An association of model-flying clubs buys trainers for pilots who are learning freestyle flying through video goggles. It needs a small quadcopter with 3.5-inch propellers, delivered ready to fly except for the battery. Purchase is by tender, 5,000 a year.

Learners crash daily. Clubs repair the craft at the field, with hand tools and no soldering iron. They keep one store of spares for many craft. Pilots fly from damp grass between 0 and 40 °C, often at dusk, so the craft must be easy to see in the air and to find in long grass.

It must work with what clubs own:
- battery: 4S lithium polymer, 14.8 V, 850 mAh, 89 g, XT30 connector
- analog video at 5.8 GHz, 600 mW; ELRS control at 2.4 GHz
- cameras 19 mm wide, with an M2 thread in each side
- controller boards with M2 fixings on a 20 mm square
- motors with four M2 fixings on a 9 mm circle
- propellers with a 1.5 mm bore and two M2 screws 5 mm apart

| Subject | Target or limit |
|---|---|
| Mass ready to fly, with battery | under 250 g (registration limit) |
| Extra payload | 25 g action camera |
| Full thrust, with battery and action camera | at least 5 times the weight |
| Level speed | at least 80 km/h |
| Length × width, propellers fitted | 200 × 240 mm at most (transport case) |
| Camera angle, set by hand | 10 to 45° upward |
| Fall of 1 m onto hard ground | no broken part |
| Repair after the frame breaks beside one rotor | 15 minutes, no soldering |
| Delivered cost without battery | €80 |

The designer's answer:

**What the rotors must lift**

With its 89 g pack and a 25 g action camera the craft comes to 251 g before any strap, or 2.46 N. Five times that is 12.3 N, so each rotor owes 3.1 N. The other load case is the crash. A 1 m fall brings 0.25 × 9.81 × 1 = 2.45 J, and it may all arrive at one arm.

**Fitting four discs round a body**

The case is shorter than it is wide, and that settles the layout. The blades end at a radius of 44.4 mm, and the discs turn at the height of the body, so they must pass beside it. The camera is 19 mm wide. With a 1.5 mm plate on each side, the cage is 22 mm wide.

A square layout with a 156 mm diagonal puts the blade tips 10.7 mm from the centreline, inside the cage's outer faces at 11 mm. A square that clears the cage by 1 mm needs 113 mm between axes, and the craft is then 202 mm long. That misses the 200 mm limit. I therefore stretch it sideways: 126 mm across and 92 mm fore and aft. The outline is 181 × 215 mm, and the tips pass 18.6 mm from the centreline. The price is a gap of only 3.1 mm between front and rear discs, so the arms must be aimed well. Diagonal rotors turn the same way, as yaw control needs.

**Propeller and motor**

At 40,000 rpm a pitch of 50.8 mm gives 34 m/s, or 122 km/h. A 38 mm pitch gives 91 km/h, too little above the 80 km/h target once the blades must still pull. If the wake leaves at pitch speed, thrust is ½ρAv² = 0.5 × 1.2 × 0.0062 × 34² = 4.3 N a rotor. I estimate the torque at 0.032 N m, still to be measured.

A 3600 rpm/V motor gives 60/(2π × 3600) = 2.65 mN m per ampere, so it needs 12 A of its 15 A peak. A 4500 rpm/V winding would need 15.1 A. At 40,000 rpm the back-EMF is 11.1 V, which leaves 3.7 V of the pack for losses. Direct drive needs no reducer. The steady limit of 8 A gives 0.021 N m, so full throttle is for seconds. Four motors then draw up to 48 A through a plug rated at 30 A, which also allows only seconds. The motor controllers therefore ease the throttle when the mean passes 30 A.

I buy the wound stator, 15 mm across and 4 mm high, and build the rest round it. An aluminium base holds two 2 × 5 × 2.5 mm ball bearings. A turned aluminium cap carries a steel flux ring and twelve magnets, with 0.2 mm of air gap. Thrust pulls the shaft upward. A clip under the base takes it and pushes the lower bearing against its shoulder. All four motors are alike, so clubs stock one.

**Arms that break alone**

A one-piece frame is stiff and has few screws, but one broken arm scraps it all. I use four separate arms, clamped between a 2 mm bottom plate and a 1.5 mm middle plate by eight M2 screws. One outline serves every corner, because two arms lie on their backs.

For the sheet I weigh carbon-epoxy against phenolic laminate. In flight, 4.3 N acts 55.3 mm from the outer clamp screw. The arm there is 4 mm thick with about 5.9 mm of width left beside the hole, so the stress is 238 N mm / 15.7 mm³ = 15 MPa. Phenolic laminate bears about 100 MPa in bending. In the fall, a 7.2 × 4 mm arm stores σ²V/18E, about 0.12 J in phenolic (100 MPa, 7 GPa) and 0.26 J in carbon (400 MPa, 50 GPa). Neither takes 2.45 J alone. Carbon would survive more of the lighter knocks, but it costs several times as much and screens the antennas. At an €80 craft I choose phenolic, accept broken arms and make them quick to change.

Each arm is aimed by two 2.05 mm holes 9.0 mm apart, and its root butts on both neighbours. On full-size screws the holes alone let a rotor swing 0.3 mm. Ordinary 2.2 mm holes would let it swing 1.3 mm, and two such arms, which swing partly sideways, could use up 2.1 of the 3.1 mm between discs.

**Keeping the lens behind something**

The camera hangs on its two side screws between the side plates, and their friction holds the angle. It turns from level, where its back meets the lead guide, to 57° up, where it meets the upper cross bar. The plates' nose stays about 6 mm ahead of the lens at the worst angle.

Plates held only at the bottom would rock on every nose landing. Each therefore sits on two tabs of the bottom plate and has a top tab in a closed slot of the top plate, whose front screws pinch it down. Three aluminium cross bars tie the pair. A TPU bumper on the lowest bar takes the nose's landings; the tail comes down on the rear motor screws.

**Boards, leads and battery**

The pack straps on top, on a rubber pad, because underneath it would take every landing. The top plate stands on two 23.5 mm standoffs in front, two 18 mm ones at the tail and two hexagon posts on the boards' rear screws.

The speed controller lies low, with the flight controller above it, both in silicone grommets. A 12 mm steel sleeve at each corner stops the nut or post, so every grommet is squeezed alike. The video transmitter hangs behind them under the top plate. Both antennas stand at the tail in a TPU holder. The controllers must be varnished against dew, which the model does not show yet; the motors stay open for cooling.

Lamp boards lie flat on the arms for dusk flying, and a buzzer helps in long grass. There is no room for wires beneath the lamps, so the three motor phases run through the lamp boards' own copper. The battery leads rise through a TPU guide, with a cable tie below it that keeps a pull off the solder pads.

A torn-off pack puts out the lamps and would silence a plain buzzer too. The buzzer therefore has a 25 mAh cell of its own and sounds by itself when its supply fails, until its button is pressed. At 3.7 V the cell holds about 0.09 Wh, enough for half an hour at 0.15 W. It lies at the tail, behind the transmitter's warm shield.

**Shop processes**

The plates and arms are routed from sheet, which needs no tooling. Standoffs, bases and caps are turned. At 10,000 a year of each hand, propellers pay for a mould; so do the soft fittings. Screws, bearings, magnets, camera and radios are bought.

**Building and mending it**

The cage goes onto the bottom plate first, then arms, middle plate, motors, standoffs and speed controller. The capacitor is soldered to that board on the bench; its other leads are soldered from above while it lies open. The flight controller follows and every lead to it plugs in. The top plate then drops over the lead guide and the side plates' tabs, and the propellers go on last.

To change an arm, the pilot cuts two tape wraps, takes out four motor screws and two root screws from below, and peels off the lamp board. The inner root screw also holds a corner of the board stack, whose nut or post is held with a spanner meanwhile. Motor and lamp stay on their leads. A new motor, by contrast, does need an iron.

**Check against the brief**

The changes asked for below are not yet in the model that follows. All hold up its release, a lighter craft only if 250 g binds with the action camera too, tougher arms only if none may break, and other sleeves and grommets only if the clubs' boards lack 3.5 mm holes.

- Mass with battery: 137.0 + 89 = 226.0 g as drawn, still to be weighed with straps, new plugs and the other additions below. These must together stay under the 24.0 g left.
- Action camera: its weight is carried, but it has no mount of its own and must be strapped on. The total is 251.0 g before any strap, 1.0 g past 250 g. Pilots who fly with both must count the craft as over the limit. I ask the buyer whether 250 g also binds with the camera; if so, the craft must lose that 1.0 g and what straps and additions weigh. The plates weigh only about 15 g together and can hardly give that alone.
- Thrust: to be tested. The estimate is 17 N, 7 times the weight.
- Speed: to be tested.
- Length and width: met, 181 × 215 mm of the 200 × 240 mm allowed.
- Camera angle: met, 0 to 57° where 10 to 45° is asked.
- Fall of 1 m: missed, whether one arm takes it or all four share it, as they store only 0.48 J together. An arm breaks at 100 MPa × 15.7 mm³ / 55.3 mm = 28 N, so a soft foot would have to give nearly 90 mm. I ask the buyer whether arms may break, since clubs can change them. If not, they need a tougher sheet and soft feet, to be proved by drops.
- Repair beside one rotor, by changing the arm: no soldering, met; 15 minutes, to be tested.
- Other field repairs without an iron: missed for motors, lamp boards, the speed controller, its capacitor and the battery leads. Each lamp board's phase leads and 12 V pair must plug in at its inner end. A spare motor must come with a lamp board soldered on, and a spare speed controller with capacitor and leads; room for the plugs has to be worked out.
- Interfaces: met for battery (14.8 V, XT30), video (analog, 5.8 GHz, 600 mW), control link (ELRS, 2.4 GHz), motors (four M2 on a 9 mm circle), propellers (1.48 mm stub, two M2 threads 5 mm apart) and camera (19 mm between plates, M2 screws). The boards' M2 screws stand on a 20 mm square, but the grommets need 3.5 mm holes. I ask the buyer whether the clubs' boards have them; if not, the sleeves and grommets must change.
- Damp grass and 0 to 40 °C: to be tested, with the varnish on.
- Seen at dusk and found in long grass: to be tested, also with the pack torn off. The lamps then fail, and the buzzer alone must lead the pilot to the craft in the half hour that its cell lasts. In the air the arms hide the lamps from below, so the underside needs lamps too.
- Cost: not costed; parts, work and delivery must be priced against the €80. Phenolic sheet, one arm outline and one motor for all corners serve it.

Other weak spots remain. With undersized screws, bearing play and blade stretch I estimate that the disc gap could shrink to about 1 mm, which needs measuring. A branch can still reach the lens between nose and brow, so it needs a clear, replaceable cover. The speed controller has no heat sink, so full throttle must not be held on the bench. Its motor controllers ease the throttle when their own sensors pass 100 °C, before it fails. It can burn fingers well below that, so the manual tells pilots to let it cool before they touch it. A loose battery plug can reach a front propeller, so it must be tucked under the strap. That is easily forgotten, and a cut lead can start a fire: the plug must be fixed to the frame out of the propellers' reach, where room for it and its mate is still to be found, and the pack's own lead tried for slack.

design.py (build123d, millimetres) builds the pieces and their assembly, and ends with product, the parts list, where each made piece names the folder of its shop programs. Its other words: bodies: what moves as one, the first standing still; joins: how the copies of a body hold; joints: a tree, each at 0 in the pose drawn; holds_by: the pair that keeps a setting, or hand, or load; stops: copies that meet at the end of a range; cables: drawn only; order: each copy with the way it comes from, and how far; show: about six seconds of the product at work; yearly: how many are made in a year; spec: the ratings, loads, sizes and flows of such a product; drives: what moves each axis; tools: tool points with their payload; balances: it walks, flies, swims or balances. Part 1 of 2:

FILE: design.py
"""The nose points to -x.
The decks lie level, as in a hover; set down, it rests nose-up by 5 degrees on its bumper and rear motor screws"""

import functools
import math

from build123d import *


# ---------------------------------------------------------------- layout
MOTOR_X, MOTOR_Y = 46, 63
REACH = math.hypot(MOTOR_X, MOTOR_Y)
ARM_ANGLE = math.degrees(math.atan2(MOTOR_Y, MOTOR_X))
# Name, side in x, side in y, angle of the first blade, sense of rotation (1 is anticlockwise from above).
# Diagonal rotors are of one hand, as steering needs.
ROTORS = [("front left", -1, -1, 73, -1), ("front right", -1, 1, 79, 1), ("rear right", 1, 1, 319, -1), ("rear left", 1, -1, 103, 1)]
CORNERS = [(sx, sy) for _, sx, sy, _, _ in ROTORS]
SIDES = (-1, 1)

BOTTOM_T, ARM_T, PLATE_T = 2, 4, 1.5
BOTTOM_Z = 7
ARM_Z = BOTTOM_Z + BOTTOM_T
MIDDLE_Z = ARM_Z + ARM_T
DECK_Z = MIDDLE_Z + PLATE_T
REAR_STANDOFF_L = 18
TOP_Z = DECK_Z + REAR_STANDOFF_L
ROOF_Z = TOP_Z + PLATE_T

# ---------------------------------------------------------------- fasteners
M2, M2_PITCH, M2_CLEAR = 2, 0.4, 2.2
HEAD_D, HEAD_H, HEAD_RIM, HEAD_FLAT, KEY_AF = 3.5, 1.3, 0.3, 2, 1.3  # button head after ISO 7380
NUT_AF, NUT_H = 4, 1.6  # ISO 4032
PRESS_NUT_D, PRESS_NUT_H, PRESS_NUT_HOLE, PRESS_NUT_SHANK = 4.2, 0.5, 3, 1.4
STANDOFF_D, STANDOFF_THREAD, STANDOFF_DRILLED, TAP_DRILL, BREAK = 3.5, 5.5, 6.5, 1.6, 0.2
POST_AF = 4
STACK_PITCH = 20  # 20 x 20 controller pattern
STACK_HOLES = [(sx * STACK_PITCH / 2, sy * STACK_PITCH / 2) for sx, sy in CORNERS]
POST_HOLES = [(STACK_PITCH / 2, s * STACK_PITCH / 2) for s in SIDES]
FRONT_HOLES = [(-19.7, s * 11) for s in SIDES]
REAR_X, REAR_Y = 52.7, 9.5
REAR_HOLES = [(REAR_X, s * REAR_Y) for s in SIDES]
VTX_HOLES = [(18, -7.5), (18, 7.5), (46.5, 0)]
GUIDE_HOLE = (-20.5, 0)

# ---------------------------------------------------------------- arm: u runs out from the craft's centre, v toward its flank
ARM_W, ARM_SCREW_U, LOBE_R = 7.2, 22.7, 3.6
ROOT_HOLE, ROOT_GAP = 2.05, 0.02  # close holes, and the gap between neighbouring roots
ROOT_FLANK, ROOT_SADDLE, ROOT_NOSE = 9.4, 11.5, 3  # how far the roots butt along y and along x, and where they begin
FOOT_CIRCLE, CLIP_HOLE, EAR_R = 9, 4.6, 2.4  # four M2 on a 9 mm circle
FOOT = FOOT_CIRCLE / 2 * math.sqrt(0.5)
ARM_EAR = [(71.6, ARM_W / 2, 1.2), (73, FOOT + EAR_R, 2), (76.2, FOOT + EAR_R, 2), (78, 4.1, 1.2), (79.8, FOOT + EAR_R, 2)]
ARM_FORK = [(86, -FOOT - EAR_R, 2), (88.6, -3.6, 0.8), (88, -2.3, 0.6), (84.2, -0.9, 0.9), (84.2, 1.4, 0.9), (91, 2.7, 0.6), (91.6, 3.8, 0.8), (88.5, FOOT + EAR_R, 3)]

# ---------------------------------------------------------------- plates: half outlines as corners (x, y, radius)
CAGE_W = 19  # micro camera standard
CAGE_IN, CAGE_OUT = CAGE_W / 2, CAGE_W / 2 + PLATE_T
SLOT_PLAY, RELIEF_D = 0.05, 1.2  # play on each face of the sheet; reliefs clear the cutter's radius from square corners
TAB_GRIP, TAB_LEAD_IN = 0.04, 0.3  # a tab is a push fit between its slot's ends
TABS_X, TAB_L = (-36.5, -29.7), 4.2
HORN_REAR, TOP_TAB_FRONT, SIDE_REAR = -31.3, -26.5, -22.4
SHOULDER_Z = TOP_Z + 0.05  # the top plate's front screws pinch each side plate down on its tabs
FLANK_Y, FLANK_R, SADDLE_X = 9.6, 8.5, 13.5
BOTTOM_CHEEK = [(-22.4, CAGE_IN, 0.55), (-22.4, 13.8, 2.5), (-15.7, 13.8, 0.8)]
MIDDLE_TAIL = [(16.3, 13.8, 2), (46, 10.6, 3), (48.5, 12.5, 2), (55.7, 12.5, 3), (55.7, 6, 2.5), (52, 3.7, 2)]
MIDDLE_SLOT = (29.5, 5.6, 25, 3)  # centre x, y, length, width
SPARE_HOLES = [(25, s * STACK_PITCH / 2) for s in SIDES]
WINDOW_D = 8
TOP_FRONT, NOTCH_REAR, NOTCH_PLAY = -32, -23, 0.1
TOP_HALF = [(TOP_FRONT, 12.6, 0.5), (-29, 14.8, 2), (-16, 13.6, 4), (-10.5, 11.4, 4), (3, 11, 3), (7, 13, 3), (12, 13, 2), (14, 11, 2),
            (41, 10.2, 2), (44, 12.4, 1.5), (55.7, 11.8, 2.8), (55.7, 6, 2), (52, 3.7, 2)]
STRAP_SLOT = (-2, 3.4, 14, 2.2)
CROSS_SLOT = (-14.2, 6.4, 4.6, 2)
TREAD_SLOTS = [(15.5, 3, 10, 1.4), (32, 3.2, 16, 1.4)]
SIDE_SCREWS = NOSE_AT, BROW_AT, CHIN_AT = (-57.5, 17.3), (-37.5, 39), (-44.3, 5)  # x, z
PIVOT_AT = (-39.5, 26)
SIDE_OUTLINE = [(-62.6, 17.6, 3), (-54.8, 23.5, 1.5), (-55, 30, 2), (-45, 36.3, 3), (-42.3, 36.8, 1.2), (-40, 41.4, 2.5), (-34, 42.4, 1.5), (-32.6, 40, 2),
                (-32.6, 35.6, 1.5), (HORN_REAR, ROOF_Z, 0.5), (HORN_REAR, SHOULDER_Z, 0), (TOP_TAB_FRONT, SHOULDER_Z, 0), (TOP_TAB_FRONT, ROOF_Z, TAB_LEAD_IN),
                (SIDE_REAR, ROOF_Z, TAB_LEAD_IN), (SIDE_REAR, 19, 6), (-26, 11, 6), (-25.5, 4, 1.5), (-33, 5.4, 12), (-40, 4.6, 3),
                (-44, 1, 2.8), (-48.4, 5, 2.6), (-46, 8, 1.5), (-43.4, 9, 1.5), (-44.4, 14.7, 2), (-49, 17.8, 4), (-52.3, 16.6, 4), (-57.6, 11.6, 3.2)]

# ---------------------------------------------------------------- motor 1504: z from the arm's top face
LUG_R, LUG_H, TUBE_D, SHOULDER_D, TUBE_TOP = 1.9, 2.3, 6.2, 6.8, 10.3
BEARING_ID, BEARING_OD, BEARING_W, BEARING_SPLIT, TUBE_BORE = 2, 5, 2.5, 3.1, 4.2  # MR52ZZ
BALL_D, BALL_TRACK_D, BEARING_PLAY, BEARING_SEAT = 0.8, 4.2, 0.02, BEARING_OD - 0.01
STATOR_D, STATOR_H, TEETH, YOKE_D, TOOTH_W, SHOE_T, SLOT_MOUTH = 15, 4, 9, 8.2, 1.4, 0.6, 1.1
STATOR_Z = TUBE_TOP - STATOR_H
COIL = [(4.3, 2.7, 5.4), (6.5, 4, 6)]  # radius, width and height of a coil at its two ends
POLES, AIR_GAP, MAGNET_W, MAGNET_H, GLUE_LINE = 12, 0.2, 3.4, 4.5, 0.02
MAGNET_TOP = STATOR_Z + (STATOR_H + MAGNET_H) / 2
BELL_D, RING_Z, RING_H = 18.4, 5.7, 7.2
RING_WALL = 0.8  # enough iron to carry the magnets' flux below its knee
RING_ID = BELL_D - 2 * RING_WALL
CAP_Z, CAP_T, CAP_CHAMFER = RING_Z + RING_H, 1.1, 0.4
PROP_Z = CAP_Z + CAP_T
SKIRT_D, SKIRT_ID, COMB_H, POCKET_W = RING_ID + 0.03, 15.4, 0.8, MAGNET_W + 0.05
SKIRT_Z = MAGNET_TOP - COMB_H
HUB_D, HUB_Z, WEB_Z, SHIM_T, SHIM_D = 8, 11, 11.8, 0.2, 3
VENTS, VENT = 6, [(3.5, 0, 0.85), (7.6, -2.9, 1.1), (7.6, 2.9, 1.1)]
CAP_BORE, COLLAR_D, COLLAR_Z, END_PLAY = 2, 2.8, TUBE_TOP + SHIM_T, 0.05
SHAFT_D, SEAT_D, STUB_D, STUB_L, SHAFT_END = BEARING_ID - 0.01, CAP_BORE + 0.02, 1.48, 3.4, -1.7  # the journal slides in its bearings
CLIP_GROOVE, GROOVE_W, CLIP_T, CLIP_D = 1.5, 0.45, 0.4, 4  # DIN 6799

# ---------------------------------------------------------------- propeller 3.5 x 2, T-mount
PROP_D, PROP_PITCH, BLADES = 88.9, 50.8, 3
PROP_HUB_D, PROP_HUB_H, PROP_BORE, PROP_SCREW_PITCH, PROP_SCREW_HOLE, DRAFT = 10, 4.5, 1.5, 5, M2_CLEAR, 0.5  # T-mount
ROOT_ANGLE, HUB_ANGLE, ROOT_FILLET = 20, 13, 0.5
BLADE_T, TAIL_L = 1.05, 1.8  # the mould's least wall is 1, so the blade tapers only in a short tail and at its very tip
# The section's body and its tail: place along each, and the heights of back and face as parts of the thickness.
FOIL_BODY = [(0, 0.4, 0.4), (0.03, 0.63, 0.19), (0.13, 0.86, 0.05), (0.4, 1, 0), (0.7, 1, 0), (1, 0.96, 0)]
FOIL_TAIL = [(0.5, 0.78, 0.07), (1, 0.42, 0.23)]
# Radius, leading edge, trailing edge, height of the face on the blade's axis, thickness.
# The sections' centres lie on a line that rises a little, so the blade's own pull takes the thrust's bending off its root.
BLADE = [(3, 3.3, -3.3, 1, 2.4), (5, 3.3, -3.3, 1, 2.4), (7.5, 3.8, -3.9, 1.25, 2), (10, 4.4, -4.7, 1.5, 1.65), (14, 5, -5.3, 1.7, 1.35), (19, 4.9, -5.2, 1.85, 1.2),
         (25, 4.6, -4.6, 2, BLADE_T), (31, 4.1, -3.9, 2.1, BLADE_T), (37, 3.5, -3.3, 2.15, BLADE_T), (41, 2.9, -3, 2.2, BLADE_T), (43.2, 1.9, -2.8, 2.25, BLADE_T),
         (PROP_D / 2 - 0.1, 0.2, -2.7, 2.5, 0.6)]

# ---------------------------------------------------------------- boards
BOARD_T, GROMMET_HOLE, GROMMET_D, GROMMET_H, GROMMET_LIP = 1.6, 3.5, 4.5, 6, 1.2
STACK_SLEEVE_D, STACK_SLEEVE_BORE = 2.5, 2.1
STACK_Z = DECK_Z + PRESS_NUT_H
STACK_TOP = STACK_Z + 2 * GROMMET_H
ESC_Z, FC_Z = STACK_Z + GROMMET_LIP, STACK_TOP - GROMMET_LIP - BOARD_T
ESC_W, ESC_FRONT, ESC_REAR, ESC_TAB_W = 31, -22, 20, 15  # a tab at each end: battery pads and shunt in front, harness socket behind
PHASE_PAD_Y, PHASE_PAD_X, BATTERY_PAD = 14, (2, 6, 10), (-19.6, 4)
FC_W, FC_CORNER, USB_X, BOOT_X = 27, 2, -3.3, 4.4
SOCKET_Y, VTX_SOCKET_Y, BUZZER_SOCKET_Y = (-3.9, 3.5), -3, 4.9  # camera and receiver in front, transmitter and buzzer behind, lamps under each flank
# Only sockets with the same supply on the same pins have the same number of ways, so no plug fits where it would do harm.
WAYS = {"Buzzer": 2, "Camera": 3, "Radio": 4, "Lamp": 5, "Harness": 6, "Video": 6}
SH_PITCH, SH_H, SH_GRIP, SH_TONGUE, SOCKET_INSET, SOCKET_MOUTH = 1, 2.9, 2, (1.5, 1.3), 3.3, 2.7  # JST SH, side entry
LED_BOARD_U, LED_BOARD_L, LED_BOARD_T = 45, 32, 0.8
LED_U, LED_V, LED_RESISTOR_U = (39, 43.6, 48.2), 1.7, 52.2
LED_PHASE_PITCH, LED_PHASE_U, LED_FEED = 2.1, (30.7, 59.3), (34.7, 1.05)
LAMP_TWIST = 1.2  # how far one wire of a lamp pair dips under the other
PHASE_SWEEP = {1: [(18.8, 4.7, 17.6), (22, 2.4, 16.5)], 0: [(21, 1.5, 17.5)], -1: []}  # u, v, z of each phase lead between the controller and the tape
TAPE_T, TAPE_SHOULDER = 0.2, 3
LED_Z = MIDDLE_Z + TAPE_T
# Inside of a wrap: u, underside and top above the arm's underside.
ROOT_WRAP = [(25, -BOTTOM_T, 8.1), (26.5, -BOTTOM_T, 7.7), (30, 0, 6.8), (36.3, 0, 5.9)]
TIP_WRAP = [(54, 0, 5.8), (58, 0, 6.4), (64.7, 0, 6.4)]

# ---------------------------------------------------------------- camera, radio and supply
TILT, TILT_RANGE = 25, (0, 57)
CAMERA_H, CAMERA_FRONT, CAMERA_REAR, CAMERA_THREAD = 17, 6.5, 3, 3.5
CAMERA_BACK = (6, 14, 10)  # the potted board behind the housing: depth, width, height
LENS_D, LENS_FRONT, GLASS_D, GLASS_SEAT = 14, 14, 6, 12
LENS_MOUTH = [(0, 5.6), (0.7, 5.4), (0.7, 4.8), (1.3, 4.6), (1.3, GLASS_D / 2), (LENS_FRONT - GLASS_SEAT, GLASS_D / 2)]  # depth, radius
VTX_SPACER_H, VTX_T, VTX_NUT_H, SPACER_D = 2.5, 1, 3, 4
VTX_Z = TOP_Z - VTX_SPACER_H - VTX_T
VTX_HALF = [(15.5, 9.8, 2), (43.5, 9.8, 1), (48.8, 2, 2)]
VTX_SHIELD = (31, 17, 18.6, 2.4)  # centre x, length, width, height
RECEIVER_X, RECEIVER, UFL_AT, UFL_D, UFL_H = -33.7, (10, 18, 1.6), (-2.5, 6.5), 2, 1.2
WHIP_Y, WHIP_D, WHIP_FOOT, WHIP_L = 5.3, 1.5, -7, 29  # a quarter wave at 2.4 GHz in its sleeve
BUZZER_AT, BUZZER_SIZE = (45, 0), (11, 20, 5.5)  # between the transmitter's shield and the rear standoffs
CAPACITOR_X, CAPACITOR_Y, CAPACITOR_D, CAPACITOR_L = -25.3, -2.5, 8, 12
MAST_X, MAST_LEAN, MAST_D, MAST_H, MAST_SLIT = 58.2, 22, 7, 8.7, 0.8
ANTENNA_D, ANTENNA = 4.5, [(2.25, 0), (2.25, 12), (1.4, 14.5), (1.4, 21.8)]  # radius, height
PLUG_AT, PLUG_HEADING, PLUG_RISE = (-58.8, 16, 49.5), 168, 9
PLUG_L, PLUG_W, PLUG_H, PLUG_WALL, PLUG_DEPTH, PIN_PITCH, PIN_D = 11.5, 10.2, 5.2, 0.6, 6.5, 5, 2  # XT30
PLUG_COLLAR, PLUG_WAIST = (1.2, 0.2), (1.8, -0.2)  # length, and how far each stands off the body
SLEEVE_D, SLEEVE_L, LEAD_D, PHASE_D, SIGNAL_D, COAX_D, CAPACITOR_LEAD_D = 3.4, 6.5, 2.3, 1.3, 0.7, 1.1, 1

# ---------------------------------------------------------------- soft fittings
SOFT_GRIP = 0.3  # a soft bore is this much under what it holds
BUMPER_OUTLINE = [(-51.4, 9.6, 1), (-47.4, 0, 1.8), (-40.5, 0, 1.5), (-39.5, 3.6, 3), (-40.6, 8.6, 1.5), (-45, 10.4, 2)]  # x, z
BUMPER_LIP = [(-53, 7.6), (-48.3, 7.6), (-47.5, 4), (-45.4, 1.8), (-42.6, 1.8), (-40.6, 3.4), (-38, 3.4), (-38, 12), (-53, 12)]  # room for a side plate's chin
GUIDE_FRONT, GUIDE_W, GUIDE_T, GUIDE_CORNER = -31.6, 11, 1.5, 2
GUIDE_FOOT_W, GUIDE_BOSS_D, NUT_GRIP = 14, 6.6, 0.1
LEAD_X, GUIDE_SLIT = -26.7, 0.8
TIE_W, TIE_T, TIE_HEAD = 2.5, 1, (3.6, 4, 4.4)
HOLDER_H, HOLDER_SLEEVE_D, HOLDER_FRONT, HOLDER_REAR = 5, 6, 49.5, 60.5
WING_W, WING_T, WING_H, COAX_WAY = 14, 3.6, 6, 3
PAD_T, PIT, PIT_PITCH, PIT_DEPTH, PAD_RELIEF_D = 1.6, 1, 2.3, 0.4, 4.6
PAD_HALF = [(9.5, 2, 0.5), (8, 2.4, 1), (5, 4.7, 1), (-8.5, 4.7, 1), (-10, 2.3, 1), (-17, 2.8, 1.5), (-20.6, 5.6, 1), (-20.6, 9, 0.5), (-17, 12.6, 1), (-13.2, 12.4, 2),
            (-11, 10.3, 2), (21, 9.7, 4), (39, 8.8, 2), (46.5, 1.5, 0.5)]


# ---------------------------------------------------------------- sketch helpers
def outline(corners):
    """A face through corners (x, y, radius)."""
    with BuildSketch(mode=Mode.PRIVATE) as shape:
        with BuildLine():
            FilletPolyline(*[c[:2] for c in corners], radius=[c[2] for c in corners], close=True)
        make_face()
    face = shape.face()
    return face if face.normal_at().Z > 0 else -face


def flipped(corners):
    return [(x, -y, r) for x, y, r in reversed(corners)]


def symmetric(half):
    return outline(half + flipped(half))


def slots(x, y, length, width, rotation=0):
    """A slot on each side of the centre line, as a list of faces."""
    with BuildSketch(mode=Mode.PRIVATE) as shape:
        with Locations(*[(x, s * y) for s in SIDES]):
            SlotOverall(length, width, rotation=rotation)
    return shape.faces()


def on_arm(u, v, sx=1, sy=1):
    """x and y of a place on the arm in that corner."""
    c, s = MOTOR_X / REACH, MOTOR_Y / REACH
    return sx * (u * c - v * s), sy * (u * s + v * c)


def along_arm(x, y):
    """u and v of a place on the rear right arm."""
    return tuple((Rot(0, 0, -ARM_ANGLE) * Pos(x, y)).position)[:2]


def arm_lobes():
    """The corners of the two lobes and the flank between them, which both clamp plates share."""
    tip = [(ARM_SCREW_U + LOBE_R, v * LOBE_R) for v in SIDES]
    rear = [(*on_arm(*t), LOBE_R - 0.1) for t in reversed(tip)]
    return [(-x, y, r) for x, y, r in reversed(rear)] + [(0, FLANK_Y, FLANK_R)] + rear


ARM_HOLES = [on_arm(ARM_SCREW_U, 0, *corner) for corner in CORNERS]
BUTT = ROOT_GAP / 2
ARM_ROOT = [(25, ARM_W / 2, 10), (20, 4.6, 4), *[(*along_arm(*at), 0.5) for at in ((BUTT, ROOT_FLANK), (BUTT, ROOT_NOSE), (ROOT_NOSE, BUTT), (ROOT_SADDLE, BUTT))],
            (17, -5.3, 4), (24, -ARM_W / 2, 10)]


def make_arm():
    """One outline serves all four corners; two arms lie on their backs. Close holes aim each arm, and its root butts on both its neighbours."""
    with BuildPart() as arm:
        with BuildSketch():
            add(outline(ARM_ROOT + [(u, -v, r) for u, v, r in ARM_EAR] + ARM_FORK + ARM_EAR[::-1]))
            with Locations((ARM_SCREW_U, 0), along_arm(STACK_PITCH / 2, STACK_PITCH / 2)):
                Circle(ROOT_HOLE / 2, mode=Mode.SUBTRACT)
            with Locations((REACH, 0)):
                Circle(CLIP_HOLE / 2, mode=Mode.SUBTRACT)
                with PolarLocations(FOOT_CIRCLE / 2, 4, 45):
                    Circle(M2_CLEAR / 2, mode=Mode.SUBTRACT)
        extrude(amount=ARM_T)
    return arm.part


def make_bottom_plate():
    """Under the arms, and forward between the side plates, which its tabs key."""
    tab = [(-1, CAGE_IN, 0), (-1, CAGE_OUT, TAB_LEAD_IN), (1, CAGE_OUT, TAB_LEAD_IN), (1, CAGE_IN, 0)]
    tabs = [(x + dx * TAB_L / 2, y, r) for x in TABS_X for dx, y, r in tab][1:]  # the first tab is flush with the front edge
    roots = [x + dx * (TAB_L + RELIEF_D) / 2 for x in TABS_X for dx in SIDES][1:]
    with BuildPart() as plate:
        with BuildSketch():
            add(symmetric(tabs + BOTTOM_CHEEK + arm_lobes() + [(SADDLE_X, 10, 3)]))
            with Locations(*[(x, s * CAGE_IN) for x in roots for s in SIDES]):
                Circle(RELIEF_D / 2, mode=Mode.SUBTRACT)
            with Locations(*ARM_HOLES, *STACK_HOLES, *FRONT_HOLES):
                Circle(M2_CLEAR / 2, mode=Mode.SUBTRACT)
            Circle(WINDOW_D / 2, mode=Mode.SUBTRACT)
        extrude(amount=BOTTOM_T)
    return plate.part


def make_middle_plate():
    """On the arms, and back to the tail."""
    with BuildPart() as plate:
        with BuildSketch():
            add(symmetric([(-SADDLE_X, 10, 3)] + arm_lobes() + MIDDLE_TAIL))
            add(slots(*MIDDLE_SLOT), mode=Mode.SUBTRACT)
            with Locations(*ARM_HOLES, *STACK_HOLES):
                Circle(PRESS_NUT_HOLE / 2, mode=Mode.SUBTRACT)
            with Locations(*REAR_HOLES, *SPARE_HOLES):
                Circle(M2_CLEAR / 2, mode=Mode.SUBTRACT)
            Circle(WINDOW_D / 2, mode=Mode.SUBTRACT)
        extrude(amount=PLATE_T)
    return plate.part


def make_top_plate():
    """The battery deck."""
    edge, ear, w, rear = HORN_REAR + NOTCH_PLAY, CAGE_OUT + SLOT_PLAY, GUIDE_W / 2 + NOTCH_PLAY, NOTCH_REAR + NOTCH_PLAY
    front = [(rear, w - GUIDE_CORNER, 1), (rear - GUIDE_CORNER, w, 1), (TOP_FRONT, w, 0.5), (TOP_FRONT, CAGE_IN - 2, 0.8), (edge, CAGE_IN - 1, 0.8), (edge, ear, 0), (TOP_FRONT, ear, 0)]
    length, width = SIDE_REAR - TOP_TAB_FRONT - TAB_GRIP, PLATE_T + 2 * SLOT_PLAY
    with BuildPart() as plate:
        with BuildSketch():
            add(symmetric(front + TOP_HALF))
            with Locations(*[(edge - RELIEF_D / 2, s * ear) for s in SIDES]):
                Circle(RELIEF_D / 2, mode=Mode.SUBTRACT)
            with Locations(*[((TOP_TAB_FRONT + SIDE_REAR) / 2, s * (CAGE_IN + CAGE_OUT) / 2) for s in SIDES]):
                Rectangle(length, width, mode=Mode.SUBTRACT)
                with GridLocations(length - RELIEF_D, width, 2, 2):
                    Circle(RELIEF_D / 2, mode=Mode.SUBTRACT)
            add(slots(*STRAP_SLOT) + slots(*CROSS_SLOT, 90), mode=Mode.SUBTRACT)
            with Locations(*FRONT_HOLES, *POST_HOLES, *REAR_HOLES, *VTX_HOLES, GUIDE_HOLE):
                Circle(M2_CLEAR / 2, mode=Mode.SUBTRACT)
        extrude(amount=PLATE_T)
    return plate.part


def make_side_plate():
    """Drawn flat: its x and y are the craft's x and z. It sits on the bottom plate's tabs, and the top plate bears on its shoulder and holds its top tab.
    The slots' lower reliefs lie on the diagonal, which spares the strip under them."""
    length, height, r = TAB_L - TAB_GRIP, BOTTOM_T + 2 * SLOT_PLAY, RELIEF_D / 2
    inset = 0.7 * r
    with BuildPart() as plate:
        with BuildSketch():
            add(outline(SIDE_OUTLINE))
            with Locations((HORN_REAR + r, SHOULDER_Z), (TOP_TAB_FRONT - r, SHOULDER_Z)):
                Circle(r, mode=Mode.SUBTRACT)
            with Locations(*[(x, ARM_Z) for x in TABS_X]):
                Rectangle(length, height, align=(Align.CENTER, Align.MAX), mode=Mode.SUBTRACT)
                with Locations(*[(s * (length / 2 - dx), z) for s in SIDES for dx, z in ((r, 0), (inset, inset - height))]):
                    Circle(r, mode=Mode.SUBTRACT)
            with Locations(*SIDE_SCREWS, PIVOT_AT):
                Circle(M2_CLEAR / 2, mode=Mode.SUBTRACT)
        extrude(amount=PLATE_T)
    return plate.part


def standoff(length):
    """A round pillar, tapped M2 from both ends."""
    with BuildPart() as pillar:
        Cylinder(STANDOFF_D / 2, length, align=(Align.CENTER, Align.CENTER, Align.MIN))
        chamfer(pillar.edges().filter_by(GeomType.CIRCLE), BREAK)
        for end in (Plane.XY, Plane((0, 0, length), z_dir=(0, 0, -1))):
            with BuildSketch(end):
                Circle(M2 / 2)
            extrude(amount=STANDOFF_THREAD, mode=Mode.SUBTRACT)
            with BuildSketch(end):
                Circle(TAP_DRILL / 2)
            extrude(amount=STANDOFF_DRILLED, mode=Mode.SUBTRACT)
    return pillar.part


STANDOFF_L = {"Front standoff": TOP_Z - ARM_Z, "Rear standoff": REAR_STANDOFF_L, "Cross standoff": CAGE_W, "Stack post": TOP_Z - STACK_TOP}


def make_front_standoff():
    return standoff(STANDOFF_L["Front standoff"])


def make_rear_standoff():
    return standoff(STANDOFF_L["Rear standoff"])


def make_cross_standoff():
    return standoff(STANDOFF_L["Cross standoff"])


def make_stack_post():
    """A hexagon for a 4 mm spanner, tapped through. It is tightened onto the stack sleeve."""
    length, corner = STANDOFF_L["Stack post"], POST_AF / math.sqrt(3)
    with BuildPart() as post:
        Cylinder(corner + BREAK, length, align=(Align.CENTER, Align.CENTER, Align.MIN))
        chamfer(post.edges().filter_by(GeomType.CIRCLE), corner + 2 * BREAK - POST_AF / 2)
        with BuildSketch():
            RegularPolygon(corner, 6)
        extrude(amount=length, mode=Mode.INTERSECT)
        Hole(M2 / 2)
    return post.part


# ---------------------------------------------------------------- motor
def foot_outline():
    """Four lugs about the tube, with the lead's way between them."""
    with BuildSketch(mode=Mode.PRIVATE) as foot:
        for angle in (45, 135):
            SlotCenterToCenter(FOOT_CIRCLE, 2 * LUG_R, rotation=angle)
        Circle(SHOULDER_D / 2 + 0.4)
        fillet([v for v in foot.vertices() if math.hypot(v.X, v.Y) < FOOT_CIRCLE / 2], 1.1)
    return foot.face()


def make_motor_base():
    with BuildPart() as base:
        extrude(foot_outline(), LUG_H)
        with BuildSketch(Plane.XZ):
            Polygon((0, 0), (SHOULDER_D / 2, 0), (SHOULDER_D / 2, STATOR_Z), (TUBE_D / 2 - GLUE_LINE, STATOR_Z), (TUBE_D / 2 - GLUE_LINE, TUBE_TOP - BREAK),
                    (TUBE_D / 2 - GLUE_LINE - BREAK, TUBE_TOP), (0, TUBE_TOP), align=None)
        revolve(axis=Axis.Z)
        with BuildSketch(Plane.XZ):  # two bearing seats with a shoulder between them
            seat, lead = BEARING_SEAT / 2, BREAK / 2
            Polygon((0, 0), (seat + lead, 0), (seat, lead), (seat, BEARING_W), (TUBE_BORE / 2, BEARING_W), (TUBE_BORE / 2, TUBE_TOP - BEARING_W),
                    (seat, TUBE_TOP - BEARING_W), (seat, TUBE_TOP - lead), (seat + lead, TUBE_TOP), (0, TUBE_TOP), align=None)
        revolve(axis=Axis.Z, mode=Mode.SUBTRACT)
        with PolarLocations(FOOT_CIRCLE / 2, 4, 45):
            Hole(M2 / 2)
    return base.part


def make_stator_core():
    with BuildPart() as core:
        with BuildSketch():
            Circle(STATOR_D / 2)
            Circle(STATOR_D / 2 - SHOE_T, mode=Mode.SUBTRACT)
            with PolarLocations(STATOR_D / 2, TEETH, 180 / TEETH):
                Rectangle(4 * SHOE_T, SLOT_MOUTH, mode=Mode.SUBTRACT)
            with PolarLocations((STATOR_D - SHOE_T) / 4, TEETH):
                Rectangle((STATOR_D - SHOE_T) / 2, TOOTH_W)
            Circle(YOKE_D / 2)
            Circle(TUBE_D / 2, mode=Mode.SUBTRACT)
        extrude(amount=STATOR_H)
    return core.part


def make_winding():
    """Nine coils, and under them the ring of their links."""
    with BuildPart() as coil:
        for radius, width, height in COIL:
            with BuildSketch(Plane.YZ.offset(radius)):
                with Locations((0, STATOR_H / 2)):
                    RectangleRounded(width, height, width / 3)
        loft()
        Box(STATOR_D, TOOTH_W, STATOR_H, align=(Align.MIN, Align.CENTER, Align.MIN), mode=Mode.SUBTRACT)
    with BuildPart() as winding:
        with PolarLocations(0, TEETH):
            add(coil.part)
        with BuildSketch(Plane.XY.offset(-0.5)):
            Circle(COIL[0][0] + 1)
            Circle(COIL[0][0] + 0.4, mode=Mode.SUBTRACT)
        extrude(amount=-0.6)
    return winding.part


def make_magnet():
    """An arc with parallel flanks; z = 0 is its upper end."""
    with BuildPart() as magnet:
        with BuildSketch():
            Circle(RING_ID / 2 - GLUE_LINE)
            Circle(STATOR_D / 2 + AIR_GAP, mode=Mode.SUBTRACT)
            Rectangle(RING_ID, MAGNET_W, align=(Align.MIN, Align.CENTER), mode=Mode.INTERSECT)
        extrude(amount=-MAGNET_H)
    return magnet.part


def make_flux_ring():
    with BuildPart() as ring:
        with BuildSketch():
            Circle(BELL_D / 2)
            Circle(RING_ID / 2, mode=Mode.SUBTRACT)
        extrude(amount=RING_H)
        chamfer(ring.edges().group_by(Axis.Z)[-1].sort_by(SortBy.RADIUS)[0], BREAK / 2)
    return ring.part


CAP_INSIDE = [(CAP_BORE / 2, HUB_Z), (HUB_D / 2, HUB_Z), (HUB_D / 2, WEB_Z), (SKIRT_ID / 2, WEB_Z), (SKIRT_ID / 2, SKIRT_Z)]
CAP_OUTSIDE = [(SKIRT_D / 2 - BREAK, SKIRT_Z), (SKIRT_D / 2, SKIRT_Z + BREAK), (SKIRT_D / 2, CAP_Z), (BELL_D / 2, CAP_Z), (BELL_D / 2, PROP_Z - CAP_CHAMFER), (BELL_D / 2 - CAP_CHAMFER, PROP_Z)]
PROP_SCREWS = [(0, s * PROP_SCREW_PITCH / 2) for s in SIDES]


def make_bell_cap():
    """Its skirt is pressed into the flux ring and ends in a comb, whose pockets space the magnets and stop them. Its hub stops on the shaft's collar."""
    with BuildPart() as cap:
        with BuildSketch(Plane.XZ):
            Polygon(*CAP_INSIDE, *CAP_OUTSIDE, (CAP_BORE / 2, PROP_Z), align=None)
        revolve(axis=Axis.Z)
        with BuildSketch(Plane.XY.offset(MAGNET_TOP)):
            with PolarLocations(SKIRT_ID / 2, POLES):
                Rectangle(SKIRT_D - SKIRT_ID + 1, POCKET_W)
        extrude(amount=-COMB_H, mode=Mode.SUBTRACT)
        with BuildSketch(Plane.XY.offset(PROP_Z)):
            with PolarLocations(0, VENTS, 180 / VENTS):
                add(outline(VENT))
            with Locations(*PROP_SCREWS):
                Circle(M2 / 2)
        extrude(amount=-PROP_Z, mode=Mode.SUBTRACT)
    return cap.part


CLIP_Z = -SHIM_T - CLIP_T
GROOVE_Z = (CLIP_Z - END_PLAY - (GROOVE_W - CLIP_T), CLIP_Z - END_PLAY + CLIP_T)


def make_motor_shaft():
    """Journal, collar, press seat for the cap, and the stub that centres the propeller. Collar and groove alone set the bell's end play."""
    r, collar, seat, stub, groove, top = SHAFT_D / 2, COLLAR_D / 2, SEAT_D / 2, STUB_D / 2, CLIP_GROOVE / 2, PROP_Z + STUB_L
    with BuildPart() as shaft:
        with BuildSketch(Plane.XZ):
            Polygon((0, SHAFT_END), (r - BREAK, SHAFT_END), (r, SHAFT_END + BREAK), (r, GROOVE_Z[0]), (groove, GROOVE_Z[0]), (groove, GROOVE_Z[1]), (r, GROOVE_Z[1]),
                    (r, COLLAR_Z), (collar, COLLAR_Z), (collar, HUB_Z), (seat, HUB_Z), (seat, PROP_Z - 0.5), (stub, PROP_Z), (stub, top - BREAK), (stub - BREAK, top), (0, top), align=None)
        revolve(axis=Axis.Z)
    return shaft.part


def ring(bore, outside, height):
    with BuildPart() as part:
        with BuildSketch():
            Circle(outside / 2)
            Circle(bore / 2, mode=Mode.SUBTRACT)
        extrude(amount=height)
    return part.part


def make_bearing_outer():
    """The outer ring with its two shields."""
    with BuildPart() as outer:
        add(ring(BEARING_SPLIT + 2 * BEARING_PLAY, BEARING_OD, BEARING_W))
        with Locations((0, 0, BEARING_W / 2)):
            Cylinder(BALL_TRACK_D / 2 + BEARING_PLAY, BALL_D + 2 * BEARING_PLAY, mode=Mode.SUBTRACT)
    return outer.part


def make_bearing_inner():
    with BuildPart() as inner:
        add(ring(BEARING_ID, BEARING_SPLIT, BEARING_W))
        with Locations((0, 0, (BEARING_W - BALL_D) / 2)):
            add(ring(BEARING_ID, BALL_TRACK_D, BALL_D))
    return inner.part


def make_shim():
    return ring(BEARING_ID + 0.05, SHIM_D, SHIM_T)


def make_clip():
    """DIN 6799 for a 1.5 groove, open toward +x."""
    with BuildPart() as clip:
        with BuildSketch():
            Circle(CLIP_D / 2)
            Circle(CLIP_GROOVE / 2, mode=Mode.SUBTRACT)
            Polygon((0, -0.6), (CLIP_D / 2, -0.8), (CLIP_D / 2, 0.8), (0, 0.6), align=None, mode=Mode.SUBTRACT)
        extrude(amount=CLIP_T)
    return clip.part


# ---------------------------------------------------------------- propellers
def blade_slope(radius):
    """The pitch helix, held to the root angle inboard and eased again where the blade enters the hub."""
    return min(PROP_PITCH / (2 * math.pi * radius), math.tan(math.radians(ROOT_ANGLE if radius > PROP_HUB_D / 2 else HUB_ANGLE)))


@functools.cache
def blade():
    """One blade along +x that turns anticlockwise: a round nose, a flat face, and a tail that closes from both sides to a thin trailing edge."""
    with BuildPart() as part:
        for radius, lead, trail, height, thick in BLADE:
            body = lead - trail - TAIL_L
            rows = [(s * body, *heights) for s, *heights in FOIL_BODY] + [(body + s * TAIL_L, *heights) for s, *heights in FOIL_TAIL]
            rim = [(-x, back) for x, back, _ in rows[::-1]] + [(x, face) for x, _, face in rows[1:]]
            points = [Vector(y := lead - abs(x), height + y * blade_slope(radius) + lift * thick) for x, lift in rim]
            along = [math.copysign(math.sqrt(abs(x) / (lead - trail)), x) for x, _ in rim]
            with BuildSketch(Plane.YZ.offset(radius)):
                with BuildLine():
                    add(Edge.make_spline(points, parameters=along))
                    Line(points[-1], points[0])
                make_face()
        loft()
    return part.part


def propeller(sense):
    with BuildPart() as prop:
        with BuildSketch():
            Circle(PROP_HUB_D / 2)
        extrude(amount=PROP_HUB_H, taper=DRAFT)
        with PolarLocations(0, BLADES):
            add(blade() if sense > 0 else blade().mirror(Plane.XZ))
        fillet(prop.edges(Select.NEW), ROOT_FILLET)
        Hole(PROP_BORE / 2)
        with Locations(*PROP_SCREWS):
            Hole(PROP_SCREW_HOLE / 2)
    return prop.part


def make_propeller_cw():
    return propeller(-1)


def make_propeller_ccw():
    return propeller(1)


# ---------------------------------------------------------------- boards
def stack_board(half):
    with BuildPart() as board:
        with BuildSketch():
            add(symmetric(half))
            with Locations(*STACK_HOLES):
                Circle(GROMMET_HOLE / 2, mode=Mode.SUBTRACT)
        extrude(amount=BOARD_T)
    return board.part


def make_speed_controller():
    a, tab = ESC_W / 2, ESC_TAB_W / 2
    return stack_board([(ESC_FRONT, tab, 1), (-a, tab, 1), (-a, a, 2), (a, a, 2), (a, tab, 1), (ESC_REAR, tab, 1)])


def make_flight_controller():
    a, b = FC_W / 2, FC_W / 2 - FC_CORNER
    return stack_board([(-a, b, 1), (-b, a, 1), (b, a, 1), (a, b, 1)])


def led_strip(thickness):
    with BuildPart() as strip:
        with BuildSketch():
            RectangleRounded(LED_BOARD_L, ARM_W, 1)
        extrude(amount=thickness)
    return strip.part


def make_led_board():
    """It carries six emitters, and the three motor phases in its lower layers."""
    return led_strip(LED_BOARD_T)


def make_board_tape():
    return led_strip(TAPE_T)


def make_grommet():
    with BuildPart() as grommet:
        add(ring(STACK_SLEEVE_D, GROMMET_D, GROMMET_H))
        with Locations((0, 0, GROMMET_LIP)):
            add(ring(GROMMET_HOLE, GROMMET_D + 1, BOARD_T), mode=Mode.SUBTRACT)
    return grommet.part


def make_stack_sleeve():
    """It runs through both grommets and stops the nut or post, so every corner of the stack is squeezed alike"""
    return ring(STACK_SLEEVE_BORE, STACK_SLEEVE_D, STACK_TOP - STACK_Z)


def wrap(rows):
    """Cloth tape round an arm, its board and its leads."""
    with BuildPart() as tape:
        for grow, mode in ((TAPE_T, Mode.ADD), (0, Mode.SUBTRACT)):
            for u, under, top in rows:
                w, knee = ARM_W / 2 + grow, ARM_T + TAPE_T + LED_BOARD_T + grow / 2
                half = [(w, under - grow), (w, knee), (TAPE_SHOULDER + grow / 2, top + grow)]
                with BuildSketch(Plane.YZ.offset(u)):
                    Polygon(*half, *[(-y, z) for y, z in reversed(half)], align=None)
            loft(ruled=True, mode=mode)
    return tape.part


def make_root_wrap():
    return wrap(ROOT_WRAP)


def make_tip_wrap():
    return wrap(TIP_WRAP)


def make_bumper():
    """The nose skid, drawn flat like a side plate and centred in z. It sits on the lowest cross standoff, and its lips wrap both chins."""
    with BuildPart() as bumper:
        extrude(outline(BUMPER_OUTLINE), CAGE_OUT)
        draft(bumper.faces() - bumper.faces().filter_by(Axis.Z), Plane.XY, DRAFT)
        with BuildSketch(Plane.XY.offset(CAGE_IN)):
            Polygon(*BUMPER_LIP, align=None)
        extrude(amount=PLATE_T, dir=(0, 0, 1), mode=Mode.SUBTRACT)
        mirror(about=Plane.XY)
        with Locations(CHIN_AT):
            Hole((STANDOFF_D - SOFT_GRIP) / 2)
    return bumper.part


def make_lead_guide():
    """z = 0 is the top plate's underside. The collar stands up through the plate's notch; the foot bears on the plate from below and holds the nut of its screw."""
    w, c, foot, boss = GUIDE_W / 2, GUIDE_CORNER, GUIDE_FOOT_W / 2, GUIDE_BOSS_D / 2
    with BuildPart() as guide:
        with BuildSketch():
            add(symmetric([(GUIDE_FRONT, w - c, 1), (GUIDE_FRONT + c, w, 1), (NOTCH_REAR - c, w, 1), (NOTCH_REAR, w - c, 1)]))
        extrude(amount=PLATE_T + GUIDE_T)
        with BuildSketch():
            add(symmetric([(GUIDE_FRONT, w - c, 1), (GUIDE_FRONT + c + foot - w, foot, 1), (NOTCH_REAR, foot, 2), (GUIDE_HOLE[0] + boss + 0.2, boss, 2)]))
        extrude(amount=-GUIDE_T)
        with BuildSketch(Plane.XY.offset(-GUIDE_T)):
            with Locations(GUIDE_HOLE):
                Circle(boss)
                RegularPolygon((NUT_AF - NUT_GRIP) / 2, 6, major_radius=False, mode=Mode.SUBTRACT)
        extrude(amount=-NUT_H)
        with BuildSketch():
            with Locations((LEAD_X, 0)):
                SlotOverall(2 * LEAD_D + 0.6, LEAD_D + 0.3, rotation=90)
                Rectangle(GUIDE_W, GUIDE_SLIT, align=(Align.MAX, Align.CENTER))
            with Locations(GUIDE_HOLE):
                Circle(M2_CLEAR / 2)
        extrude(amount=GUIDE_W, both=True, mode=Mode.SUBTRACT)
    return guide.part


MAST = Pos(MAST_X, 0, 0) * Rot(0, MAST_LEAN, 0)
WHIP_HOLES = [MAST * Pos(0, s * WHIP_Y, WING_H) for s in SIDES]


def holder_blank():
    """z = 0 is the top plate's underside. A bridge on the rear standoffs carries the slit mast and its two wings."""
    sleeve = HOLDER_SLEEVE_D / 2
    half = [(REAR_X - sleeve, REAR_Y + sleeve, 2.6), (REAR_X + sleeve - 0.6, REAR_Y + sleeve, 3), (HOLDER_REAR, 3, 3)]
    with BuildPart() as wings:
        with BuildSketch(Plane.XZ):
            with Locations((0, (WING_H - HOLDER_H / 2) / 2)):
                RectangleRounded(WING_T, WING_H + HOLDER_H / 2, 0.5)
        extrude(amount=WING_W / 2, both=True, taper=1)
    with BuildPart() as holder:
        with BuildSketch(Plane.XZ):
            with Locations((REAR_X, -HOLDER_H / 2)):
                Rectangle(4 * HOLDER_SLEEVE_D, HOLDER_H)
        extrude(amount=REAR_Y + sleeve + 1, both=True, taper=DRAFT)
        with BuildSketch():
            add(outline([(HOLDER_FRONT, 0, 0)] + half + flipped(half)))
        extrude(amount=-HOLDER_H, mode=Mode.INTERSECT)
        with Locations(MAST):
            add(wings.part)
            with Locations((0, 0, -HOLDER_H / 2)):
                Cylinder(MAST_D / 2, MAST_H + HOLDER_H / 2, align=(Align.CENTER, Align.CENTER, Align.MIN))
            Cylinder((ANTENNA_D - SOFT_GRIP) / 2, MAST_H, align=(Align.CENTER, Align.CENTER, Align.MIN), mode=Mode.SUBTRACT)
            Cylinder(COAX_WAY / 2, 3 * HOLDER_H, mode=Mode.SUBTRACT)  # the coaxial lead's way
            with Locations((0, 0, 1)):
                Box(MAST_D, MAST_SLIT, MAST_H, align=(Align.MAX, Align.CENTER, Align.MIN), mode=Mode.SUBTRACT)
    return holder.part


def make_antenna_holder():
    """Either wing takes the receiver's whip."""
    with BuildPart() as holder:
        add(holder_blank())
        with Locations(*REAR_HOLES):
            Hole((STANDOFF_D - SOFT_GRIP) / 2)
        with Locations(*WHIP_HOLES):
            Hole((WHIP_D - SOFT_GRIP) / 2)
    return holder.part


def pad_outline():
    with BuildSketch(mode=Mode.PRIVATE) as shape:
        add(symmetric(PAD_HALF))
        add(slots(*CROSS_SLOT, 90) + [face for slot in TREAD_SLOTS for face in slots(*slot)], mode=Mode.SUBTRACT)
        with Locations(*FRONT_HOLES, *POST_HOLES, *VTX_HOLES):
            Circle(PAD_RELIEF_D / 2, mode=Mode.SUBTRACT)
        with Locations(*[(x, math.copysign(abs(y) + PAD_RELIEF_D / 2, y)) for x, y in VTX_HOLES[:2]]):
            Rectangle(PAD_RELIEF_D, PAD_RELIEF_D, mode=Mode.SUBTRACT)
    return shape.faces().sort_by(SortBy.AREA)[-1]


def make_battery_pad():
    """A rubber mat with a diamond tread, cut back round the screw heads."""
    face = pad_outline()
    rim = Compound(face.edges())
    grid = [(i * PIT_PITCH / 2, j * PIT_PITCH / 2) for i in range(-18, 41) for j in range(11) if (i + j) % 2]
    pits = [(x, y) for x, y in grid if face.is_inside((x, y, 0)) and rim.distance_to((x, y, 0)) > 0.85 * PIT]
    with BuildPart() as pad:
        extrude(face, PAD_T)
        with Locations(*sorted({(x, s * y, PAD_T) for x, y in pits for s in SIDES})):
            Box(PIT, PIT, 2 * PIT_DEPTH, rotation=(0, 0, 45), mode=Mode.SUBTRACT)
    return pad.part

# ---------------------------------------------------------------- bought units
def make_camera():
    """The origin is on the tilt axis, and the lens looks along -x."""
    with BuildPart() as camera:
        with BuildSketch(Plane.XZ):
            add(symmetric([(-CAMERA_FRONT, CAMERA_H / 2, 0.8), (CAMERA_REAR, CAMERA_H / 2, 0.8)]))
        extrude(amount=CAGE_IN, both=True)
        with BuildSketch():
            r = LENS_D / 2
            Polygon((-CAMERA_FRONT, 0), (-CAMERA_FRONT, r), (0.5 - LENS_FRONT, r), (-LENS_FRONT, r - 0.5), *[(d - LENS_FRONT, y) for d, y in LENS_MOUTH], (-GLASS_SEAT, 0), align=None)
        revolve(axis=Axis.X)
        for s in SIDES:
            with Locations(Plane((0, s * CAGE_IN, 0), z_dir=(0, s, 0))):
                Hole(M2 / 2, CAMERA_THREAD)
        with Locations((CAMERA_REAR, 0, 0)):
            Box(*CAMERA_BACK, align=(Align.MIN, Align.CENTER, Align.CENTER))
    return camera.part


def make_lens_glass():
    with BuildPart() as glass:
        with BuildSketch():
            with BuildLine():
                Polyline((-GLASS_SEAT - 1.4, 0), (-GLASS_SEAT, 0), (-GLASS_SEAT, GLASS_D / 2), (-GLASS_SEAT - 0.7, GLASS_D / 2))
                TangentArc((-GLASS_SEAT - 1.4, 0), (-GLASS_SEAT - 0.7, GLASS_D / 2), tangent=(0, 1))
            make_face()
        revolve(axis=Axis.X)
    return glass.part


def make_transmitter():
    with BuildPart() as board:
        with BuildSketch():
            add(symmetric(VTX_HALF))
            with Locations(*VTX_HOLES):
                Circle(M2_CLEAR / 2, mode=Mode.SUBTRACT)
        extrude(amount=VTX_T)
    return board.part


def make_transmitter_shield():
    x, length, width, height = VTX_SHIELD
    with BuildPart() as shield:
        with BuildSketch():
            with Locations((x, 0)):
                RectangleRounded(length, width, 0.6)
        extrude(amount=-height)
    return shield.part


def make_antenna():
    with BuildPart() as antenna:
        with BuildSketch(Plane.XZ):
            Polygon((0, 0), *ANTENNA, (0, ANTENNA[-1][1]), align=None)
        revolve(axis=Axis.Z)
    return antenna.part


def make_receiver():
    """A sleeved board with the U.FL socket for its whip's lead"""
    with BuildPart() as receiver:
        with BuildSketch():
            RectangleRounded(*RECEIVER[:2], 1)
        extrude(amount=RECEIVER[2])
        with Locations((*UFL_AT, RECEIVER[2])):
            Cylinder(UFL_D / 2, UFL_H, align=(Align.CENTER, Align.CENTER, Align.MIN))
    return receiver.part


def make_receiver_whip():
    with BuildPart() as whip:
        Cylinder(WHIP_D / 2, WHIP_L, align=(Align.CENTER, Align.CENTER, Align.MIN))
        fillet(whip.edges().sort_by(Axis.Z)[-1], WHIP_D / 3)
    return whip.part


def make_buzzer():
    """Buzzer and cell side by side in one sleeve; the button on the left flank silences it."""
    length, width, height = BUZZER_SIZE
    with BuildPart() as buzzer:
        with BuildSketch():
            RectangleRounded(length, width, 0.6)
        extrude(amount=height)
        with Locations((0, width / 4, height)):
            Hole(0.8, 1)
        with Locations(Plane((0, -width / 2, height / 2), z_dir=(0, -1, 0))):
            Cylinder(1, 1)
    return buzzer.part


def make_capacitor():
    with BuildPart() as can:
        Cylinder(CAPACITOR_D / 2, CAPACITOR_L)
        fillet(can.edges().filter_by(GeomType.CIRCLE), 0.5)
    return can.part


def plug_section(grow):
    """XT30: square on the plus side, chamfered on the other."""
    w, h, c = PLUG_W / 2 + grow, PLUG_H / 2 + grow, 1.3
    return outline([(-w, -h, 0.5), (w - c, -h, 0.5), (w, c - h, 0.5), (w, h - c, 0.5), (w - c, h, 0.5), (-w, h, 0.5)])


def make_plug():
    """Its mouth looks along +x, and the leads leave at x = 0. A collar and a waist give the fingers a grip."""
    body = PLUG_COLLAR[0] + PLUG_WAIST[0]
    with BuildPart() as plug:
        for start, length, grow, mode in ((0, *PLUG_COLLAR, Mode.ADD), (PLUG_COLLAR[0], *PLUG_WAIST, Mode.ADD), (body, PLUG_L - body, 0, Mode.ADD),
                                          (PLUG_L - PLUG_DEPTH, PLUG_DEPTH, -PLUG_WALL, Mode.SUBTRACT)):
            with BuildSketch(Plane.YZ.offset(start)):
                add(plug_section(grow))
            extrude(amount=length, mode=mode)
        with Locations(*[Plane((0, s * PIN_PITCH / 2, 0), z_dir=(1, 0, 0)) for s in SIDES]):
            Hole(PIN_D / 2)
    return plug.part


def make_plug_pin():
    with BuildPart() as pin:
        with BuildSketch(Plane.XY.offset(-3)):
            Circle(PIN_D / 2)
        extrude(amount=PLUG_L + 2)
        chamfer(pin.edges().sort_by(Axis.Z)[-1], 0.4)
    return pin.part


def make_lead_sleeve():
    with BuildPart() as sleeve:
        add(ring(PIN_D, SLEEVE_D, SLEEVE_L))
        with Locations((0, 0, SLEEVE_L)):
            Hole(LEAD_D / 2, SLEEVE_L - 3)
    return sleeve.part


def make_cable_tie():
    """Drawn tight round both battery leads; a pull on them brings it up against the lead guide and spares the pads"""
    with BuildPart() as tie:
        with BuildSketch():
            SlotOverall(2 * (LEAD_D + TIE_T), LEAD_D + 2 * TIE_T, rotation=90)
        extrude(amount=-TIE_W)
        with Locations((1, LEAD_D + TIE_T / 2, 0)):
            Box(*TIE_HEAD, align=(Align.CENTER, Align.MIN, Align.MAX))
        with BuildSketch():
            SlotOverall(2 * LEAD_D, LEAD_D, rotation=90)
        extrude(amount=-TIE_W, mode=Mode.SUBTRACT)
    return tie.part


def make_signal_plug(ways):
    """JST SH. The origin is in the socket's mouth, and the wires leave along +x."""
    with BuildPart() as plug:
        Box(SH_GRIP, ways * SH_PITCH + 1.6, SH_H - 0.1, align=(Align.MIN, Align.CENTER, Align.CENTER))
        Box(SH_TONGUE[0], ways * SH_PITCH + 0.6, SH_TONGUE[1], align=(Align.MAX, Align.CENTER, Align.CENTER))
    return plug.part


def make_screw(length):
    with BuildPart() as screw:
        with BuildSketch(Plane.XZ):
            with BuildLine():
                Polyline((HEAD_FLAT / 2, HEAD_H), (0, HEAD_H), (0, -length), (M2 / 2 - BREAK, -length), (M2 / 2, BREAK - length), (M2 / 2, 0), (HEAD_D / 2, 0), (HEAD_D / 2, HEAD_RIM))
                RadiusArc((HEAD_D / 2, HEAD_RIM), (HEAD_FLAT / 2, HEAD_H), -HEAD_D / 2)
            make_face()
        revolve(axis=Axis.Z)
        with BuildSketch(Plane.XY.offset(HEAD_H)):
            RegularPolygon(KEY_AF / 2, 6, major_radius=False)
        extrude(amount=-0.9, mode=Mode.SUBTRACT)
    return screw.part


def make_nut(height=NUT_H):
    with BuildPart() as nut:
        with BuildSketch():
            RegularPolygon(NUT_AF / 2, 6, major_radius=False)
            Circle(M2 / 2, mode=Mode.SUBTRACT)
        extrude(amount=height)
    return nut.part


def make_press_nut():
    """z = 0 is the underside of its flange; the knurled shank broaches its own seat."""
    with BuildPart() as nut:
        add(ring(M2, PRESS_NUT_D, PRESS_NUT_H))
        with Locations((0, 0, -PRESS_NUT_SHANK)):
            add(ring(M2, PRESS_NUT_HOLE, PRESS_NUT_SHANK))
    return nut.part


def make_spacer():
    return ring(M2_CLEAR, SPACER_D, VTX_SPACER_H)


# ---------------------------------------------------------------- places
def heading(sx, sy):
    return math.degrees(math.atan2(sy * MOTOR_Y, sx * MOTOR_X))


UPSIDE_DOWN = Rot(180, 0, 0)
ARMS = [Rot(0, 0, heading(*corner)) for corner in CORNERS]
MOTORS = [arm * Pos(REACH, 0, MIDDLE_Z) for arm in ARMS]
BELLS = [Pos(sx * MOTOR_X, sy * MOTOR_Y, MIDDLE_Z) * Rot(0, 0, angle) for _, sx, sy, angle, _ in ROTORS]
CAMERA = Pos(PIVOT_AT[0], 0, PIVOT_AT[1]) * Rot(0, TILT, 0)
PLUG = Pos(*PLUG_AT) * Rot(0, 0, PLUG_HEADING) * Rot(0, -PLUG_RISE, 0)
PINS = [PLUG * Pos(0, s * PIN_PITCH / 2, 0) * Rot(0, 90, 0) for s in SIDES]
BEARING_Z = (0, TUBE_TOP - BEARING_W)
ESC_MOUTH, FC_MOUTH = (edge - SOCKET_INSET + SOCKET_MOUTH for edge in (ESC_REAR, FC_W / 2))
HARNESS_PLUGS = [Pos(ESC_MOUTH, 0, ESC_Z + BOARD_T + SH_H / 2), Pos(FC_MOUTH, 0, FC_Z - SH_H / 2)]
CAMERA_PLUG, RECEIVER_PLUG = (Pos(-FC_MOUTH, y, FC_Z - SH_H / 2) * Rot(0, 0, 180) for y in SOCKET_Y)
VTX_PLUG, BUZZER_PLUG = (Pos(FC_MOUTH, y, FC_Z + BOARD_T + SH_H / 2) for y in (VTX_SOCKET_Y, BUZZER_SOCKET_Y))
LAMP_PLUGS = [Pos(0, s * FC_MOUTH, FC_Z - SH_H / 2) * Rot(0, 0, s * 90) for s in SIDES]
WHIP = Pos(0, 0, TOP_Z) * MAST * Pos(0, WHIP_Y, WHIP_FOOT)


def sideways(at, y, side=-1):
    """A place on the cage at (x, z), with its own z toward that side."""
    return Pos(at[0], y, at[1]) * Rot(-90 * side, 0, 0)


if __name__ == "__main__":
    arm, side_plate, press_nut, grommet, nut, nylon_nut = make_arm(), make_side_plate(), make_press_nut(), make_grommet(), make_nut(), make_nut(VTX_NUT_H)
    front_standoff, rear_standoff, cross_standoff, stack_post = make_front_standoff(), make_rear_standoff(), make_cross_standoff(), make_stack_post()
    base, core, winding, outer, inner = make_motor_base(), make_stator_core(), make_winding(), make_bearing_outer(), make_bearing_inner()
    cap, flux_ring, magnet, shaft, shim, clip = make_bell_cap(), make_flux_ring(), make_magnet(), make_motor_shaft(), make_shim(), make_clip()
    cw, ccw, led_board, root_wrap, tip_wrap = make_propeller_cw(), make_propeller_ccw(), make_led_board(), make_root_wrap(), make_tip_wrap()
    spacer, pin, sleeve, board_tape, stack_sleeve = make_spacer(), make_plug_pin(), make_lead_sleeve(), make_board_tape(), make_stack_sleeve()
    signal_plug = {name: make_signal_plug(ways) for name, ways in WAYS.items()}
    screw = {length: make_screw(length) for length in (4, 5, 6, 7, 8, 22)}
    assembly = Compound(children=[
        Pos(0, 0, BOTTOM_Z) * make_bottom_plate(),  # Bottom plate-1
        *[place * (Pos(0, 0, ARM_Z) if sx == sy else Pos(0, 0, MIDDLE_Z) * UPSIDE_DOWN) * arm for place, (sx, sy) in zip(ARMS, CORNERS)],  # Arm
        Pos(0, 0, MIDDLE_Z) * make_middle_plate(),  # Middle plate-1
        Pos(0, 0, TOP_Z) * make_top_plate(),  # Top plate-1
        *[sideways((0, 0), y) * side_plate for y in (-CAGE_IN, CAGE_OUT)],  # Side plate
        *[Pos(*at, DECK_Z) * press_nut for at in ARM_HOLES + STACK_HOLES],  # Press nut
        *[Pos(*at, BOTTOM_Z) * UPSIDE_DOWN * screw[8] for at in ARM_HOLES],  # Arm screw
        *[Pos(*at, BOTTOM_Z) * UPSIDE_DOWN * screw[22] for at in STACK_HOLES],  # Stack screw
        *[Pos(*at, ARM_Z) * front_standoff for at in FRONT_HOLES],  # Front standoff
        *[Pos(*at, DECK_Z) * rear_standoff for at in REAR_HOLES],  # Rear standoff
        *[sideways(at, CAGE_IN) * cross_standoff for at in SIDE_SCREWS],  # Cross standoff
        *[Pos(*at, STACK_Z) * stack_sleeve for at in STACK_HOLES],  # Stack sleeve
        *[Pos(*at, STACK_TOP) * stack_post for at in POST_HOLES],  # Stack post
        *[Pos(*at, z) * UPSIDE_DOWN * screw[6] for holes, z in ((FRONT_HOLES, BOTTOM_Z), (REAR_HOLES, MIDDLE_Z)) for at in holes],  # Frame screw
        *[Pos(*at, ROOF_Z) * screw[6] for at in FRONT_HOLES + REAR_HOLES],  # Frame screw
        Pos(*GUIDE_HOLE, ROOF_Z) * screw[5],  # Guide screw-1
        *[sideways(at, s * CAGE_OUT, s) * screw[6] for s in SIDES for at in SIDE_SCREWS],  # Frame screw
        *[Pos(*at, ROOF_Z) * screw[4] for at in POST_HOLES],  # Post screw
        *[place * base for place in MOTORS],  # Motor base
        *[place * Pos(0, 0, STATOR_Z) * core for place in MOTORS],  # Stator core
        *[place * Pos(0, 0, STATOR_Z) * winding for place in MOTORS],  # Stator winding
        *[place * Pos(0, 0, z) * outer for place in MOTORS for z in BEARING_Z],  # Bearing outer ring
        *[place * Pos(0, 0, z) * inner for place in BELLS for z in BEARING_Z],  # Bearing inner ring
        *[place * cap for place in BELLS],  # Bell cap
        *[place * Pos(0, 0, RING_Z) * flux_ring for place in BELLS],  # Flux ring
